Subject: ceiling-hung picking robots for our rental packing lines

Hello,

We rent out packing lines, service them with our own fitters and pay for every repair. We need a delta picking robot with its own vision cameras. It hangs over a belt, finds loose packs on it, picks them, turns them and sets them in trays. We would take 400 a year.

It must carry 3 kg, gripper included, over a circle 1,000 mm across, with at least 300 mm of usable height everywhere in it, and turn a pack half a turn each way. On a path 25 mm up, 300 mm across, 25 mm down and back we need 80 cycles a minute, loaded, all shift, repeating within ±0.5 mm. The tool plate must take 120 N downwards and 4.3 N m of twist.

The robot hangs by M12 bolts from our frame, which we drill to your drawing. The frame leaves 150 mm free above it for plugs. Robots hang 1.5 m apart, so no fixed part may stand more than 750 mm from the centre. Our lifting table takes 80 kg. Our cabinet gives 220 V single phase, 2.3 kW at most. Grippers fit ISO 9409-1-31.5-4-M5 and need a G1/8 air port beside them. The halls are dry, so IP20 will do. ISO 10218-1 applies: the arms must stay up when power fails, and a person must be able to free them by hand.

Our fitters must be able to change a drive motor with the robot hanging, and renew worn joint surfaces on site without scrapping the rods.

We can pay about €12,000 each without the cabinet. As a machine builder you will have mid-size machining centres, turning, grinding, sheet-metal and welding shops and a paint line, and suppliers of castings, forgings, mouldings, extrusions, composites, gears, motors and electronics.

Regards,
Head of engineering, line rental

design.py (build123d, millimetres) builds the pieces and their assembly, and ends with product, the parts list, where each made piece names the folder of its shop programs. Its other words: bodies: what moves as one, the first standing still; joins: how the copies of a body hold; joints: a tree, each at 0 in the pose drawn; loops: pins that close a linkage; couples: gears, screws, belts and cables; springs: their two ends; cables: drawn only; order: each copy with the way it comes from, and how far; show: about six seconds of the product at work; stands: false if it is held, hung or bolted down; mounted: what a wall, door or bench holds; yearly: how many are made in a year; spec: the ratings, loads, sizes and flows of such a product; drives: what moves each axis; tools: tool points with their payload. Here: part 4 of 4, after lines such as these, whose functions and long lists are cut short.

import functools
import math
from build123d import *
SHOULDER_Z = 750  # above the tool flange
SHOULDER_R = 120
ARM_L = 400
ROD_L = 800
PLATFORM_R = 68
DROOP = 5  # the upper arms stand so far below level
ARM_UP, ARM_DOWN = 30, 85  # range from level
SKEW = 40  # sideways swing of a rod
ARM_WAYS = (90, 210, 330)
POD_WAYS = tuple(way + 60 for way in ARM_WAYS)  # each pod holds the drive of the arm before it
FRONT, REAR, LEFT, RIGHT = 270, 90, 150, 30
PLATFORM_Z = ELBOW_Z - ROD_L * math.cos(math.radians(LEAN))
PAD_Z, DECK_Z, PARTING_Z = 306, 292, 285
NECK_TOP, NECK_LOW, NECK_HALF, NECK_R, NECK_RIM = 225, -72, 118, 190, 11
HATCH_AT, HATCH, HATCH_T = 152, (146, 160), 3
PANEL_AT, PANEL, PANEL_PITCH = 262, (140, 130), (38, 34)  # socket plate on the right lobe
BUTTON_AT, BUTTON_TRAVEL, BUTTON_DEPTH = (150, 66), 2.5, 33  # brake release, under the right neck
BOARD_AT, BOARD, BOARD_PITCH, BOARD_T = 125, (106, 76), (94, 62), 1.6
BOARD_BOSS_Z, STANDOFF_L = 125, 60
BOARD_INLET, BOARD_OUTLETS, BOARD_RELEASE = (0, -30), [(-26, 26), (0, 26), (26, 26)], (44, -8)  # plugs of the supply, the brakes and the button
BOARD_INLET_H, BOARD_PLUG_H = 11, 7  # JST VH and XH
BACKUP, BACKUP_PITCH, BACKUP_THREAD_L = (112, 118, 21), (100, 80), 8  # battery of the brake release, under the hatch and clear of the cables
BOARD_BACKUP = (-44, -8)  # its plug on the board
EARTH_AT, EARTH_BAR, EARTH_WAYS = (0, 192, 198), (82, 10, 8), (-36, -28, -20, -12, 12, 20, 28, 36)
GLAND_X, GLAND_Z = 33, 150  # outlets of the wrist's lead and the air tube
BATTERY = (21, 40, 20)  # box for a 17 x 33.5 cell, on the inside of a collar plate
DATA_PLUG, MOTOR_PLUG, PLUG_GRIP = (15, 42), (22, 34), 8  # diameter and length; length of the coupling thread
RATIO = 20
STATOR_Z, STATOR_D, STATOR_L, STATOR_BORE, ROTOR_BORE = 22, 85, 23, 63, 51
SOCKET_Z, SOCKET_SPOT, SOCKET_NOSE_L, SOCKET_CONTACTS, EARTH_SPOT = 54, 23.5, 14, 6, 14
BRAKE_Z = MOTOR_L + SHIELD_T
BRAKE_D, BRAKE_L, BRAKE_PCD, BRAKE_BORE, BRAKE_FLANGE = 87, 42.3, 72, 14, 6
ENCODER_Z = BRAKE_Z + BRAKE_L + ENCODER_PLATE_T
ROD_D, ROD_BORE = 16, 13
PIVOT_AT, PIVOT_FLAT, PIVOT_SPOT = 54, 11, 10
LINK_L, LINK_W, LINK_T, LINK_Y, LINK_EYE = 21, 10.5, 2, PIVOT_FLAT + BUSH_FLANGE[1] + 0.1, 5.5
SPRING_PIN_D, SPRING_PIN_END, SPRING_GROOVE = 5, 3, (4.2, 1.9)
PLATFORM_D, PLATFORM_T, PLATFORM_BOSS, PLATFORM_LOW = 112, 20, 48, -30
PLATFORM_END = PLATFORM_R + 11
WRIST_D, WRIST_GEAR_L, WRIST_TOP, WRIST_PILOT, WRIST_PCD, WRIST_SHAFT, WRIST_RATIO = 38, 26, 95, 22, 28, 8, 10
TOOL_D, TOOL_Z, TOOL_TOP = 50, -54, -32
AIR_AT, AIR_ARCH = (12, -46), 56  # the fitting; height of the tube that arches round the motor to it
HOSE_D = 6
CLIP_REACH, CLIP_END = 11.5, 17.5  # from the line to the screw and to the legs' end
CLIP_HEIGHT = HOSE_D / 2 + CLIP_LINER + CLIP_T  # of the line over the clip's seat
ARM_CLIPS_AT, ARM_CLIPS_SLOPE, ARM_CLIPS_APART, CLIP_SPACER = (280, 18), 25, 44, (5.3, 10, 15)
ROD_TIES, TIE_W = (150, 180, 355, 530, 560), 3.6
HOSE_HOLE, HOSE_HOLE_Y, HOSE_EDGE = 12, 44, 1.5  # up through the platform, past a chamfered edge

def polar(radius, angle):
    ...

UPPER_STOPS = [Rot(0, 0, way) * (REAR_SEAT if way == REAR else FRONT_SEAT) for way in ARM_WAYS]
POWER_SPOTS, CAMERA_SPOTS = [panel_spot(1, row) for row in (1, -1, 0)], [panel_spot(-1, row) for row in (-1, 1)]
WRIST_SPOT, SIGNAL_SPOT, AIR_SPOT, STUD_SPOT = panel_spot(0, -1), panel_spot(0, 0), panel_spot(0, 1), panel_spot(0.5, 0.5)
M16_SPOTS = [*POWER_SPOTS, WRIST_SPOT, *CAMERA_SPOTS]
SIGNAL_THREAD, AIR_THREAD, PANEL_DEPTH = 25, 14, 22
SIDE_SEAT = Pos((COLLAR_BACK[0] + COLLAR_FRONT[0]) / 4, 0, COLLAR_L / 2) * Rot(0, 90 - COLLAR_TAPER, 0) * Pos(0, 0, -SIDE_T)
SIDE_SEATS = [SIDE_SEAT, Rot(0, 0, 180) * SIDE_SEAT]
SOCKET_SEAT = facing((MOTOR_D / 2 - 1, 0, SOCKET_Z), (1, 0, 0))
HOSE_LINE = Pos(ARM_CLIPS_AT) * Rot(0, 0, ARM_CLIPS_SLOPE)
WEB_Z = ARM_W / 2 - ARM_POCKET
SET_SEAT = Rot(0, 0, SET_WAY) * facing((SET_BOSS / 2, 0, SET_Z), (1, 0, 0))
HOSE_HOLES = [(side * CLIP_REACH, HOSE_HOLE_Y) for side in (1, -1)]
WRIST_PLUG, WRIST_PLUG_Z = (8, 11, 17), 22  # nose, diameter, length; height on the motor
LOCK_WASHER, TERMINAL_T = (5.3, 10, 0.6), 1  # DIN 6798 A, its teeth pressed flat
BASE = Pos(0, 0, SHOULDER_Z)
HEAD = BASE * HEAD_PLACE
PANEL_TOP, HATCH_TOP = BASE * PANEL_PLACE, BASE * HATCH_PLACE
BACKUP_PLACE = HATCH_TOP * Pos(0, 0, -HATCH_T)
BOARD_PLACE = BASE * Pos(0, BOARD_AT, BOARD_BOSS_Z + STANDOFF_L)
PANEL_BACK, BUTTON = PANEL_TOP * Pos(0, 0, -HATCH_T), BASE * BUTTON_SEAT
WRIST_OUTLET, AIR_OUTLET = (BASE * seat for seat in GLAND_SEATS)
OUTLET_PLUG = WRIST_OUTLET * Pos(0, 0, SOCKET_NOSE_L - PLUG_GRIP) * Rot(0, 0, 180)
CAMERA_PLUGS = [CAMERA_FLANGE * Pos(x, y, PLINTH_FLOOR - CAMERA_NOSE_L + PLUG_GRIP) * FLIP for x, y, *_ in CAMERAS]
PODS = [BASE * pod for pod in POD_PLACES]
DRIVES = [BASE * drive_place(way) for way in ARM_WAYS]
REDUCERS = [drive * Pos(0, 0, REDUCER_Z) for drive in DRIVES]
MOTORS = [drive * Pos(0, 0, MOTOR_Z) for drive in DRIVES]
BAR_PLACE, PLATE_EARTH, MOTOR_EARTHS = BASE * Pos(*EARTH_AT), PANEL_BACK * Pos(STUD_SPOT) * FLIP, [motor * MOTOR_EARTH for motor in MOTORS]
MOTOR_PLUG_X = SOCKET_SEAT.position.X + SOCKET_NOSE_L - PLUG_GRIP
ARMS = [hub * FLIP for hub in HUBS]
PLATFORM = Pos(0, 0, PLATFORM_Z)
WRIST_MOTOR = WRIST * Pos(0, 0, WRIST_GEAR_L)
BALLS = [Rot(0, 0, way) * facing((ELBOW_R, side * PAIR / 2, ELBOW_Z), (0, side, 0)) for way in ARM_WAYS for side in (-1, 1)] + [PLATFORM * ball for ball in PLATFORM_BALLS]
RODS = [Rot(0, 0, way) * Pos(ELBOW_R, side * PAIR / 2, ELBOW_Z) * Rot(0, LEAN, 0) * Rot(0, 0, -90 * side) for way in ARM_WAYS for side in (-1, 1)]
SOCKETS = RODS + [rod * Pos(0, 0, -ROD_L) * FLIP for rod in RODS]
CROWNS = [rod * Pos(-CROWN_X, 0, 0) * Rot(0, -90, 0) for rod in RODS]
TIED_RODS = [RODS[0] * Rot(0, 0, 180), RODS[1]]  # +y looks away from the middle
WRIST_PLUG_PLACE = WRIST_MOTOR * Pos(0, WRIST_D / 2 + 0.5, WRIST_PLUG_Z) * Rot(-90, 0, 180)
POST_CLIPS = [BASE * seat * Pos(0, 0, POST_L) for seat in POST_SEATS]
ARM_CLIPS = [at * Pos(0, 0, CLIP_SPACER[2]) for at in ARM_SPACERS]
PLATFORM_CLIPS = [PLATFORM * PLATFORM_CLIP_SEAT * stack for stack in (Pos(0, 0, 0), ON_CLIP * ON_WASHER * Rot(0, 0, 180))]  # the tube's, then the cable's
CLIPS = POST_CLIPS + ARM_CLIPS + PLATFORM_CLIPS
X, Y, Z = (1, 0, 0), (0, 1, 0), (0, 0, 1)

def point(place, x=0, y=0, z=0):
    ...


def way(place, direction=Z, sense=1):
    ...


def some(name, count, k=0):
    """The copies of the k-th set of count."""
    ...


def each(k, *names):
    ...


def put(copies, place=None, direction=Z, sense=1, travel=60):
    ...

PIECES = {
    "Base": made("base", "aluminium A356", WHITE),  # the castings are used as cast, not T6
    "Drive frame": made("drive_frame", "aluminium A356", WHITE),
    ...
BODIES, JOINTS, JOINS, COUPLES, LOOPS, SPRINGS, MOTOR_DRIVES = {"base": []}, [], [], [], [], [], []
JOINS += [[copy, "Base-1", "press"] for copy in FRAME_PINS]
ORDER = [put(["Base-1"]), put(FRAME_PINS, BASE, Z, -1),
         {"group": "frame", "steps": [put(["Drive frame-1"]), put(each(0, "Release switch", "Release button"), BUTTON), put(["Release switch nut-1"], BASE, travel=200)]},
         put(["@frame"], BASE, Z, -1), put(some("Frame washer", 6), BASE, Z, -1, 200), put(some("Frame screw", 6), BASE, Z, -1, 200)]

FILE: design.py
for k, (reducer, motor, arm_at) in enumerate(zip(REDUCERS, MOTORS, ARMS)):
    n = k + 1
    BODIES[f"arm {n}"] = each(k, "Reducer output", "Hub", "Output dowel", "Hub dowel", "Upper arm", "Arm cap", "Cross shaft") + some("Hub screw", 7, k) + some("Arm screw", 2, k) + some("Ball stud", 2, k)
    BODIES[f"rotor {n}"] = each(k, "Motor shaft", "Motor rotor", "Front bearing inner", "Rear bearing inner", "Brake hub", "Brake circlip", "Brake disc", "Brake key", "Encoder disc", "Encoder hub screw", "Reducer input", "Clamp screw")
    JOINTS += [{"name": f"shoulder {n}", "type": "hinge", "on": "base", "moves": f"arm {n}", "at": point(reducer), "axis": way(reducer), "range": [-ARM_UP - DROOP, ARM_DOWN - DROOP]},
               {"name": f"motor {n}", "type": "hinge", "on": "base", "moves": f"rotor {n}", "at": point(motor, z=STATOR_Z), "axis": way(motor)}]
    COUPLES.append({"follows": f"motor {n}", "drive": f"shoulder {n}", "ratio": RATIO, "between": each(k, "Reducer input", "Reducer output"), "unit": True})
    MOTOR_DRIVES.append({"joint": f"shoulder {n}", "by": each(k, "Motor stator", "Motor rotor"), "rated": 45, "peak": 125, "speed": 900, "brake": True})
    JOINS += [[*each(k, a, b), how] for a, b, how in (
        ("Motor stator", "Motor housing", "glue"), ("Motor rotor", "Motor shaft", "glue"), ("Front bearing inner", "Motor shaft", "press"), ("Rear bearing inner", "Motor shaft", "press"),
        ("Front bearing outer", "Motor housing", "glue"), ("Reducer input", "Motor shaft", "clamp"), ("Output dowel", "Hub", "press"), ("Hub dowel", "Upper arm", "press"), ("Cross shaft", "Upper arm", "press"),
        ("Brake circlip", "Motor shaft", "snap"))]
    ORDER += [
        {"group": f"hub {n}", "steps": [put(each(k, "Hub")), put(each(k, "Output dowel"), reducer)]},
        {"group": f"reducer {n}", "steps": [
            put(each(k, "Reducer housing", "Reducer output", "Reducer input", "Reducer seal") + some("Reducer bearing", 2, k)), put([f"@hub {n}"], reducer, Z, -1),
            put(some("Hub screw", 7, k), reducer, Z, -1, 130)]},
        put([f"@reducer {n}"], reducer, travel=400), put(some("Reducer screw", 8, k), reducer, travel=250),
        {"group": f"shaft {n}", "steps": [
            put(each(k, "Motor shaft")), put(each(k, "Motor rotor"), motor, travel=130), put(each(k, "Front bearing inner", "Front bearing outer"), motor, Z, -1),
            put(each(k, "Rear bearing inner", "Rear bearing outer"), motor, travel=90)]},
        {"group": f"motor {n}", "steps": [
            put(each(k, "Motor housing")), put(each(k, "Motor stator") + some("Motor winding", 2, k), motor), put(each(k, "Motor socket"), motor, X),
            *[put([copy], MOTOR_EARTHS[k]) for copy in each(k, "Earth washer", "Earth terminal", "Earth screw")], put([f"@shaft {n}"], motor, travel=120),
            put(each(k, "Wave washer"), motor, travel=90), put(each(k, "End shield"), motor, travel=90), put(some("Shield screw", 4, k), motor, travel=90), put(each(k, "Brake key"), motor, Y),
            put(each(k, "Brake hub"), motor), put(each(k, "Brake circlip"), motor), put(each(k, "Brake body", "Brake armature", "Brake disc"), motor, travel=80), put(each(k, "Encoder plate"), motor), put(some("Brake screw", 3, k), motor, travel=80),
            put(each(k, "Encoder case", "Encoder disc", "Encoder tether"), motor), put(each(k, "Encoder hub screw") + some("Encoder screw", 2, k), motor)]},
        put([f"@motor {n}"], motor, travel=250), put(some("Motor screw", 4, k), motor, travel=200),
        put(each(k, "Clamp screw"), reducer, X, travel=120), put(each(k, "Clamp plug"), reducer, X), put(each(k, "Motor plug"), motor, X)]

ORDER.append(put(some("Buffer", 3, 1), BASE, Z, -1, 160))
for k, arm_at in enumerate(ARMS):
    ORDER += [
        {"group": f"arm {k + 1}", "steps": [put(each(k, "Upper arm")), put(each(k, "Hub dowel"), arm_at, Y, -1), put(each(k, "Cross shaft"), arm_at), *[put(each(2 * k + j, "Ball stud"), BALLS[2 * k + j]) for j in (0, 1)]]},
        {"put": [f"@arm {k + 1}"], "path": [way(arm_at, Y, 43), way(DRIVES[k], X, 400)]},
        put(each(k, "Arm cap"), arm_at, Y, -1, 100), put(some("Arm screw", 2, k), arm_at, Y, -1, 100),
        {"put": each(k, "Buffer"), "path": [way(UPPER_STOPS[k], Z, 16), way(DRIVES[k], X, 300)]}]

PANEL_PARTS = some("Power socket", 3) + some("Camera socket", 2) + each(0, "Wrist socket", "Signal socket", "Air inlet", "Earth stud")
PANEL_NUTS = some("Socket nut", len(M16_SPOTS)) + each(0, "Signal socket nut", "Air inlet nut")
BODIES["release button"] = ["Release button-1"]
JOINTS.append({"name": "brake release", "type": "slide", "on": "base", "moves": "release button", "at": point(BUTTON, z=2), "axis": way(BUTTON, Z, -1), "range": [0, BUTTON_TRAVEL]})
JOINS += [["Hatch gasket-1", "Hatch-1", "glue"], ["Encoder battery-1", "Collar plate-1", "glue"]]
JOINS.append(["Wrist plug-1", "Wrist motor-1", "press"])
ORDER += [
    put(each(0, "Gland", "Wrist outlet"), WRIST_OUTLET, travel=30), put(["Outlet plug-1"], WRIST_OUTLET, travel=30),
    put(some("Standoff", 4), BASE, travel=220), put(["Brake board-1"], BASE, travel=180), put(some("Board screw", 4), BASE, travel=180),
    {"group": "sockets", "steps": [
        put(["Socket plate-1"]), put(PANEL_PARTS, BASE, travel=40), put(PANEL_NUTS, BASE, Z, -1),
        *[put([copy], BASE, Z, -1) for copy in ("Earth washer-4", "Earth terminal-4", "Earth nut-1")]]},
    *[put([copy], BASE, travel=150) for copy in ("Earth washer-5", "Earth bar-1", "Earth bar screw-1")],
    put(["@sockets"], BASE), put(some("Socket plate screw", 4), BASE), put(["Collar-1"], HEAD), put(some("Collar screw", 4), HEAD, travel=110),
    {"group": "vision head", "steps": [
        put(["Camera flange-1"]), put(each(0, "Colour camera", "Colour lens"), HEAD), put(each(0, "Depth camera", "Depth lens"), HEAD, travel=130), put(some("Camera screw", 4), HEAD, Z, -1),
        put(["Camera box-1"], HEAD, travel=130), put(some("Box screw", 4), HEAD, Z, -1),
        put(["Camera lid-1"], HEAD), put(some("Lid screw", 4), HEAD), put(some("Camera plug", 2), HEAD, Z, -1)]},
    put(["@vision head"], HEAD), put(some("Flange screw", 4), HEAD, travel=150),
    {"group": "battery", "steps": [put(["Collar plate-1"]), put(["Encoder battery-1"], HEAD * SIDE_SEAT, Z, -1)]},
    *[step for k, (plate, seat) in enumerate(zip(("@battery", "Collar plate-2"), SIDE_SEATS)) for step in (put([plate], HEAD * seat), put(some("Collar plate screw", 4, k) + each(k, "Collar side screw"), HEAD * seat))]]

BODIES["platform"] = (each(0, "Platform", "Bearing spacer", "Outer shim", "Wrist mount", "Wrist reducer", "Wrist motor", "Wrist plug", "Air fitting") + some("Wrist bearing outer", 2)
                      + some("Mount screw", 3) + some("Wrist screw", 4) + some("Ball stud", 6, 1))
BODIES["flange"] = each(0, "Tool flange", "Inner spacer", "Inner shim", "Circlip", "Set screw", "Wrist output", "Wrist key") + some("Wrist bearing inner", 2)
BODIES["wrist rotor"] = ["Wrist rotor-1"]
JOINS += [["Circlip-1", "Tool flange-1", "snap"], *[[copy, "Tool flange-1", "press"] for copy in some("Wrist bearing inner", 2)]]
ORDER += [
    {"group": "wrist drive", "steps": [
        put(each(0, "Wrist reducer", "Wrist output", "Wrist motor", "Wrist rotor")), put(["Wrist key-1"], PLATFORM, X), put(["Wrist mount-1"], PLATFORM, Z, -1), put(some("Wrist screw", 4), PLATFORM, Z, -1)]},
    {"group": "platform", "steps": [
        put(["Platform-1"]), put(each(0, "Wrist bearing inner", "Wrist bearing outer"), PLATFORM), put(["Tool flange-1"], PLATFORM, Z, -1),  # a sleeve bears on each inner ring as it is pressed
        put(each(0, "Inner spacer", "Bearing spacer"), PLATFORM),
        put(each(1, "Wrist bearing inner", "Wrist bearing outer"), PLATFORM), put(each(0, "Inner shim", "Outer shim"), PLATFORM), put(["Circlip-1"], PLATFORM), put(["@wrist drive"], PLATFORM),
        put(some("Mount screw", 3), PLATFORM, travel=110), put(["Set screw-1"], SET_SEAT), put(["Wrist plug-1"], PLATFORM, Y), put(["Air fitting-1"], PLATFORM),
        *[put(each(k, "Ball stud"), BALLS[k], travel=14) for k in range(6, 12)]]}]

for k, rod_at in enumerate(RODS):
    name, ends = f"rod {k + 1}", (k, k + 6)
    BODIES[name] = each(k, "Rod", "Elbow socket", "Platform socket", "Socket cap", "Cap screw") + [copy for m in ends for copy in each(m, "Liner", "Shank screw") + some("Link screw", 2, m)]
    JOINTS.append({"name": f"elbow {k + 1}", "type": "ball", "on": f"arm {k // 2 + 1}", "moves": name, "at": point(rod_at), "axis": way(DRIVES[k // 2]), "range": {"tilt": [-SKEW, SKEW], "lean": [-SKEW, SKEW], "turn": [-110, 30]}})
    if k:
        LOOPS.append({"between": [name, "platform"], "type": "ball", "at": point(SOCKETS[k + 6])})
    JOINS += [[*each(k, "Rod", "Elbow socket"), "glue"], [*each(k, "Rod", "Platform socket"), "glue"], [f"Liner-{k + 1}", f"Elbow socket-{k + 1}", "press"], [f"Liner-{k + 7}", f"Platform socket-{k + 1}", "press"]]
    steps = [put(each(k, "Rod")), put(each(k, "Elbow socket"), rod_at), put(each(k, "Platform socket"), rod_at, Z, -1), put(each(k, "Socket cap"), CROWNS[k]), put(each(k, "Cap screw"), CROWNS[k])]
    for m in ends:
        at, links, bushes, screws = SOCKETS[m], some("Spring link", 2, m), some("Link bush", 2, m), some("Link screw", 2, m)
        BODIES[f"hook {m + 1}"] = links + bushes + each(m, "Spring pin")
        JOINTS.append({"name": f"hook {m + 1}", "type": "hinge", "on": name, "moves": f"hook {m + 1}", "at": point(at, z=-PIVOT_AT), "axis": way(at, Y), "range": [-SKEW, SKEW]})
        JOINS += [[copy, f"Spring pin-{m + 1}", "press"] for copy in links] + [[*pair, "press"] for pair in zip(bushes, links)]
        ORDER += [{"group": f"link {2 * m + j + 1}", "steps": [put([links[j]]), put([bushes[j]], at, Y, 2 * j - 1, 10)]} for j in (0, 1)]
        ORDER.append({"group": f"hook {m + 1}", "steps": [put(each(m, "Spring pin")), put([f"@link {2 * m + 1}"], at, Y), put([f"@link {2 * m + 2}"], at, Y, -1)]})
        steps += [put(each(m, "Liner"), at, X), put([f"@hook {m + 1}"], at, X), put(screws[:1], at, Y), put(screws[1:], at, Y, -1), put(each(m, "Shank screw"), at, X, -1)]
    ORDER += [{"group": name, "steps": steps}, put([f"@{name}"], rod_at, X, -1, 12)]
    if not k:
        ORDER.append(put(["@platform"], rod_at, X, 1, 12))

JOINTS += [{"name": "platform ball", "type": "ball", "on": "rod 1", "moves": "platform", "at": point(SOCKETS[6]), "axis": way(DRIVES[0]), "range": {"tilt": [-SKEW, SKEW], "lean": [-SKEW, SKEW], "turn": [-45, 50]}},
           {"name": "wrist", "type": "hinge", "on": "platform", "moves": "flange", "at": point(PLATFORM), "axis": list(Z), "range": [-360, 360]},
           {"name": "wrist motor", "type": "hinge", "on": "platform", "moves": "wrist rotor", "at": point(WRIST_MOTOR), "axis": list(Z)}]
COUPLES.append({"follows": "wrist motor", "drive": "wrist", "ratio": WRIST_RATIO, "between": ["Wrist rotor-1", "Wrist output-1"], "unit": True})
MOTOR_DRIVES.append({"joint": "wrist", "by": ["Wrist motor-1", "Wrist rotor-1"], "rated": 1.4, "peak": 4.3, "speed": 1800, "brake": False})

for k in range(6):
    ends = [(f"hook {m + 1}", point(SOCKETS[m], LINK_L + SPRING_PIN_D / 2, 0, -PIVOT_AT)) for m in (2 * k, 2 * k + 1)]
    SPRINGS.append({"copy": f"Spring-{k + 1}", "from": list(ends[0]), "to": list(ends[1])})
    ORDER.append(put(each(k, "Spring"), SOCKETS[2 * k], Z, -1, 20))
for k in (0, 1):
    BODIES[f"rod {k + 1}"] += some("Cable tie", len(ROD_TIES), k)
    JOINS += [[tie, f"Rod-{k + 1}", "tie"] for tie in some("Cable tie", len(ROD_TIES), k)]
BODIES["arm 1"] += [copy for k in range(2, 6) for copy in each(k, "Clip band", "Clip liner", "Clip washer")] + some("Clip spacer", 4) + some("Clip bolt", 2) + some("Clip nut", 2)
BODIES["platform"] += [copy for k in (6, 7) for copy in each(k, "Clip band", "Clip liner", "Clip washer")] + ["Clip screw-1"]


def clip_steps(k, *after):
    """The k-th clip, its washer, and what follows them."""
    return [put(copies, CLIPS[k], travel=travel) for copies, travel in ((each(k, "Clip band", "Clip liner"), 20), (each(k, "Clip washer"), 20), *after)]


for k in (0, 1):
    ORDER += [put(each(k, "Clip post"), CLIPS[k], travel=12), *clip_steps(k, (each(k, "Post screw"), 20)),
              put(each(k, "Clip spacer"), ARM_CLIPS[k], travel=20), *clip_steps(k + 2, (each(k, "Clip bolt"), 60)),
              put(each(k + 2, "Clip spacer"), ARM_CLIPS[k + 2], travel=30), *clip_steps(k + 4, (each(k, "Clip nut"), 20))]
ORDER += [*clip_steps(6), *clip_steps(7, (["Clip screw-1"], 30)), {"put": some("Cable tie", 2 * len(ROD_TIES)), "in_place": "tied"}]

for k, pod in enumerate(PODS):
    JOINS += [[copy, f"Pod top-{k + 1}", "glue"] for copy in some("Pod lug", 5, k) + each(k, "Pod panel")]
    ORDER += [{"group": f"pod {k + 1}", "steps": [put(each(k, "Pod top")), put(some("Pod lug", 5, k), pod, Z, -1), put(each(k, "Pod panel"), pod), put(some("Panel screw", 2, k), pod), put(some("Panel nut", 2, k), pod, Z, -1, 110)]},
              put([f"@pod {k + 1}"], pod, X, travel=400), put(some("Root screw", 2, k), pod, X, travel=150),
              put(each(k, "Pod bottom"), pod, X, travel=400), put(some("Ear screw", 2, k), pod, X, travel=300), put(some("Pod screw", 5, k), pod, Z, -1, 170)]
ORDER += [{"group": "hatch", "steps": [put(["Hatch-1"]), put(["Hatch gasket-1"], BASE, Z, -1), put(["Release battery-1"], BASE, Z, -1), put(some("Release battery screw", 4), BASE)]}, put(["@hatch"], BASE), put(some("Hatch screw", 4), BASE)]


def shoulders(x, y, drop):
    """The three shoulder angles that bring the platform to x, y, and drop below where it stands."""
    angles = {}
    for k, turn in enumerate(ARM_WAYS):
        (cos, sin), down = polar(1, turn), SHOULDER_Z - PLATFORM_Z + drop
        out, aside = x * cos + y * sin + PLATFORM_R - SHOULDER_R, y * cos - x * sin
        reach = math.hypot(out, down)
        angles[f"shoulder {k + 1}"] = round(math.degrees(math.atan2(down, out) - math.acos((ARM_L**2 + reach**2 + aside**2 - ROD_L**2) / (2 * ARM_L * reach))) - DROOP, 2)
    return angles


BEND, FLEX = 3.8, 8  # radius of a cable's bends in diameters, where it lies still and where it flexes


def on(body, place, *spots, bend=BEND):
    return [(body, Vector(point(place, *spot)), bend) for spot in spots]


def cable(d, finish, corners):
    """A cable along straight lines from corner to corner, with a bend at each."""
    heads = [(b[1] - a[1]).normalized() for a, b in zip(corners, corners[1:])]
    through = [(*corners[0][:2], heads[0])]
    for (body, corner, bend), before, after in zip(corners[1:], heads, heads[1:]):
        half = math.radians(before.get_angle(after)) / 2
        reach, rise = bend * d * math.tan(half), bend * d * (1 / math.cos(half) - 1)
        if reach < 1:
            through.append((body, corner, after))
        else:
            through += [(body, corner - before * reach, before), (body, corner + (after - before).normalized() * rise, (before + after).normalized()), (body, corner + after * reach, after)]
    through.append((*corners[-1][:2], heads[-1]))
    return {"d": d, "finish": finish, "through": [[body, [round(v, 2) for v in at], [round(v, 4) for v in head]] for body, at, head in through]}


def from_socket(spot, pins, drop, outward):
    """Down from a panel socket, and inward along the right lobe."""
    x, y = spot[0] + pins[0], spot[1] + pins[1]
    return on("base", PANEL_TOP, (x, y, -PANEL_DEPTH), (x, y, -drop), (outward - PANEL_AT, y, -drop))


def into_pod(k, across, level, x, y, z):
    """Down a neck, through its window and over the drive, to a plug that looks up."""
    neck_at = BASE * Rot(0, 0, POD_WAYS[k])
    return on("base", neck_at, (140, across, level), (140, across, 66.5)) + on("base", MOTORS[k], (x, -66.5, z), (x, y, z))


def from_earth_bar(k, level):
    """Out of one way of the bar, and up behind the board."""
    x, y, z = EARTH_WAYS[k], -EARTH_BAR[1] / 2, LOCK_WASHER[2] + EARTH_BAR[2] / 2
    return on("base", BAR_PLACE, (x, 0, z), (x, y - 15, z), (x, y - 15, level - EARTH_AT[2]))


def down_the_arm(side):
    """From the clip on the drive frame to the hole in the platform. The three loops are 350, 340 and 315 long; in the work space they bend no tighter than 7.5 diameters, and hang clear of base, arm and rods."""
    k = side < 0
    post, rod, name, under = POST_CLIPS[k], TIED_RODS[k], f"rod {k + 1}", PLATFORM_CLIPS[1 - k] * Pos(-CLIP_REACH, 0, CLIP_HEIGHT)
    beside, lie, level = side * (WEB_Z + CLIP_SPACER[2] + CLIP_HEIGHT), (ROD_D + HOSE_D) / 2 + 0.2, under.position.Z - PLATFORM_Z
    line, x = ARMS[0] * HOSE_LINE * Pos(0, 0, beside), side * CLIP_REACH
    shoulder = (on("base", post, (-CLIP_REACH, -14 * side, CLIP_HEIGHT)) + on("base", post, (-CLIP_REACH, 20 * side, CLIP_HEIGHT), bend=FLEX) + on("base", BASE, (side * GLAND_X, 186, -97), bend=FLEX)
                + on("arm 1", ARMS[0], (170, -83, beside), bend=FLEX) + on("arm 1", line, (-50, 0), bend=FLEX))
    elbow = on("arm 1", line, (82, 0), bend=FLEX) + on("arm 1", ARMS[0], (ARM_L + 39, 44, side * 36), bend=FLEX) + on(name, rod, (0, 54, -20), (0, lie, -130), bend=FLEX)
    wrist = on(name, rod, (0, lie, -ROD_TIES[-1] - 28), bend=FLEX) + on(name, PLATFORM, (x, 205, level), bend=FLEX)
    return shoulder + elbow + on(name, rod, *[(0, lie, -down) for down in ROD_TIES]) + wrist + on("platform", PLATFORM, (x, PLATFORM_END + 2, level), (x, HOSE_HOLE_Y, level))


CABLES = []
CRIMP = LOCK_WASHER[2] + 2.5  # height of a ring terminal's barrel

for k, (power, pins) in enumerate([((0, -4.5), (-6, -3.5)), ((0, 4.5), (6, -3.5)), ((0, -4.5), (0, 7))]):
    level, plug = 236 - 8 * k, BOARD_OUTLETS[k]
    to_middle = 200 if POD_WAYS[k] % 360 == RIGHT else 60
    CABLES += [cable(7.5, "orange rubber", from_socket(POWER_SPOTS[k], power, DECK_Z - level, to_middle) + into_pod(k, -22, level, MOTOR_PLUG_X + MOTOR_PLUG[1] - MOTOR_PLUG[0] / 2, -MOTOR_PLUG[0] - 2, SOCKET_Z)),
               cable(5, "green rubber", from_socket(SIGNAL_SPOT, pins, DECK_Z - level, to_middle) + into_pod(k, 46, level, 0, -25, ENCODER_Z + 12)),
               cable(4, "grey rubber", on("base", BOARD_PLACE, (*plug, BOARD_T + BOARD_PLUG_H), (*plug, 30 + 5 * k), (plug[0], -85, 30 + 5 * k)) + into_pod(k, 20, BOARD_BOSS_Z + STANDOFF_L + 30 + 5 * k, 0, -BRAKE_D / 2, BRAKE_Z + 30))]
    CABLES += [cable(d, finish, on("base", MOTORS[k], (SOCKET_SEAT.position.X + SOCKET_CONTACTS, y, SOCKET_Z), (STATOR_D / 2 - 1.1, y, SOCKET_Z), (STATOR_D / 2 - 1.1, y, STATOR_Z + STATOR_L)))
               for d, finish, across in ((1.5, "black plastic", (-1.7, 0, 1.7)), (1, "white plastic", (-3.1, 3.1))) for y in across]
    CABLES += [cable(3, "yellow rubber", from_socket(POWER_SPOTS[k], (4, 2.5), 40 + 4 * k, 150) + from_earth_bar(7 - k, DECK_Z - 40 - 4 * k)[::-1]),
               cable(3, "yellow rubber", from_earth_bar(k, level + 12) + into_pod(k, 0, level + 12, 0, 0, 0)[:2] + on("base", MOTOR_EARTHS[k], (36, -40, 15), (36, 0, CRIMP), (18, 0, CRIMP)))]
for spot, plug in zip(CAMERA_SPOTS, CAMERA_PLUGS):
    CABLES.append(cable(5, "blue rubber", from_socket(spot, (5, 0), 45, 60) + on("base", plug, (0, 0, 300), (0, 0, DATA_PLUG[1]))))
for side in (-1, 1):
    pin, level = (BOARD_RELEASE[0] + 1.25 * side, BOARD_RELEASE[1]), 22 + side
    CABLES.append(cable(1.5, "white plastic", on("base", BUTTON, (4 * side, 0, -BUTTON_DEPTH), (4 * side, 0, NECK_LOW - BOARD_BOSS_Z - STANDOFF_L - level)) + on("base", BOARD_PLACE, (*pin, level), (*pin, BOARD_T + BOARD_PLUG_H))))
    # The battery's lead is long enough to lift the hatch and reach its plug
    x, y, low = BOARD_BACKUP[0] + 1.25 * side, BOARD_AT + BOARD_BACKUP[1] - HATCH_AT, -BACKUP[2] - 9
    CABLES.append(cable(1.5, "white plastic", on("base", BACKUP_PLACE, (x, 43, -BACKUP[2]), (x, 43, low), (x, y, low)) + on("base", BOARD_PLACE, (x, BOARD_BACKUP[1], BOARD_T + BOARD_PLUG_H))))
for spot, aside in ((SIGNAL_SPOT, -2), (WRIST_SPOT, -6)):
    CABLES.append(cable(3, "red rubber", from_socket(spot, (4, 3.5), 48 - aside, 70) + on("base", HEAD, (34, aside, -146), (34, aside, 22)) + on("base", HEAD * SIDE_SEAT, (0, aside, -BATTERY[2]))))
CABLES += [
    cable(5, "grey rubber", from_socket(SIGNAL_SPOT, (-6, 3.5), 52, 110) + on("base", BOARD_PLACE, (*BOARD_INLET, 55), (*BOARD_INLET, BOARD_T + BOARD_INLET_H))),
    cable(3, "yellow rubber", on("base", PLATE_EARTH, (18, 0, CRIMP), (32, 0, CRIMP), (32, 0, 52), (-130, 0, 52)) + from_earth_bar(4, DECK_Z - HATCH_T - 52)[::-1]),
    cable(HOSE_D, "black rubber", from_socket(WRIST_SPOT, (0, -4.5), 80, 110) + on("base", WRIST_OUTLET, (0, 0, -155), (0, 0, SOCKET_CONTACTS))),
    cable(HOSE_D, "black rubber", on("base", OUTLET_PLUG, *[(0, -MOTOR_PLUG[0] - by, MOTOR_PLUG[1] - MOTOR_PLUG[0] / 2) for by in (2, 12)]) + down_the_arm(1) + on("platform", PLATFORM, (*HOSE_HOLES[0], 20))
          + on("platform", WRIST_PLUG_PLACE, *[(0, -WRIST_PLUG[1] - by, WRIST_PLUG[2] - WRIST_PLUG[1] / 2) for by in (11, 2)])),
    cable(HOSE_D, "black plastic", from_socket(AIR_SPOT, (0, 0), 88, 60) + on("base", AIR_OUTLET, (0, 0, -155), (0, 0, 0), (0, 0, 59)) + down_the_arm(-1)
          + on("platform", PLATFORM, (*HOSE_HOLES[1], 24), (-34, 8, AIR_ARCH), (-20, -34, AIR_ARCH), (*AIR_AT, AIR_ARCH), (*AIR_AT, PLATFORM_T / 2 + 2)))]

PICKS, PLACE, LIFT = [(-330, -150), (-130, 330)], (360, -110), -60
CYCLE = [step for pick, turn in zip(PICKS, (-135, -45)) for stop, angle in ((pick, turn), (PLACE, 270)) for step in ((stop, LIFT, angle, 0.7), (stop, -2, angle, 0.3), (stop, LIFT, angle, 0.3))] + [((0, 0), -130, 90, 0.5), ((0, 0), 0, 0, 0.5)]
product = {
    "name": "Delta picking robot with vision head",
    "yearly": 400,
    "pieces": PIECES,
    "bodies": BODIES,
    "joins": JOINS,
    "joints": JOINTS,
    "loops": LOOPS,
    "couples": COUPLES,
    "springs": SPRINGS,
    # A pick cycle of 25, 300 and 25 mm and back in 0.5 s with 3 kg asks 102 N m of a shoulder; without pauses the rated torque allows one in 0.6 s.
    "drives": MOTOR_DRIVES,
    "tools": [{"on": "Tool flange-1", "at": point(PLATFORM, z=TOOL_Z), "payload_kg": 3}],
    # Supply and signals all come from the control cabinet, through the sockets on the base; the overhead frame leaves 150 free above them.
    # 220 V inverter outputs: three 750 W drives (4.4 A, 12 A peak), each from its own power socket by a 4 x 0.75 + 2 x 0.25 mm2 cable to the motor's plug, and three leads on to its stator.
    #   The two thin cores take the winding's thermistor to its drive, which makes a braked stop when it is hot.
    #   PE: each power socket, each motor housing (bare spot face, toothed washer) and the socket plate has its own 2.5 mm2 lead to the earth bar on the base.
    # 48 V inverter output: one 50 W drive (1.5 A, 4.5 A peak), from the wrist socket to the outlet over arm 1, and on by a plug-in hybrid lead along arm 1 and rod 1, with the encoder's five cores.
    # 24 V, 5 A, through both contacts of the safety relay: signal socket to the brake board, where each brake (0.83 A) has a 1.25 A fuse, and a switch in its return that its drive commands.
    #   One sense core tells the controller of a shorted switch or an earthed return before it starts.
    # 24 V, 5 A for release, live only with the cabinet's key switch turned and the drives off: it feeds the three brakes through the release button while that is held.
    #   In a mains failure, and at any stop without the key, the battery under the hatch does so. A relay on the brake board cuts it off while the brakes' supply is live, and that supply charges it at 55 mA through a step-up converter on the board, up to 29 V.
    # 5 V, 0.5 A from each drive: signal socket to its shoulder encoder. The 3.6 V battery joins the backup cores of all four encoders, at the signal socket and the wrist socket.
    #   The signal socket's 19 pins: 12 for the encoders, two supplies, 0 V, three commands and the sense core.
    # 48 V PoE, 0.2 A: one socket and one cable for each camera. Air, 6 bar or vacuum, switched by a valve at the cabinet: 6 mm tube along arm 1 and rod 2 to the platform; a tool that turns far brings its own swivel.
    # The stop button and the guard door act on the cabinet's safety relay: it takes away the drives' torque, the brakes' supply and their commands, so the springs close the brakes.
    # A separate speed monitor in the cabinet listens to the shoulder encoders and cuts the torque within 10 ms of 900 degrees a second. The controller holds the drives' draw under 2.1 kW.
    "cables": CABLES,
    "order": ORDER,
    "show": [{"move": {**shoulders(*stop, drop), "wrist": turn}, "seconds": seconds} for stop, drop, turn, seconds in CYCLE],
    "stands": False,
    "mounted": ["Base-1"],
    "spec": {"grams": 72000, "volts": 220, "watts": 2300, "ip": 20, "mates": [["Tool flange-1", "PCD 31.5"], ["Platform-1", "G1/8"], ["Base-1", "M12"]],
             "loads": [{"on": "Tool flange-1", "newtons": 120, "way": [0, 0, -1]}, {"joint": "wrist", "newton_metres": 4.3}]},
}
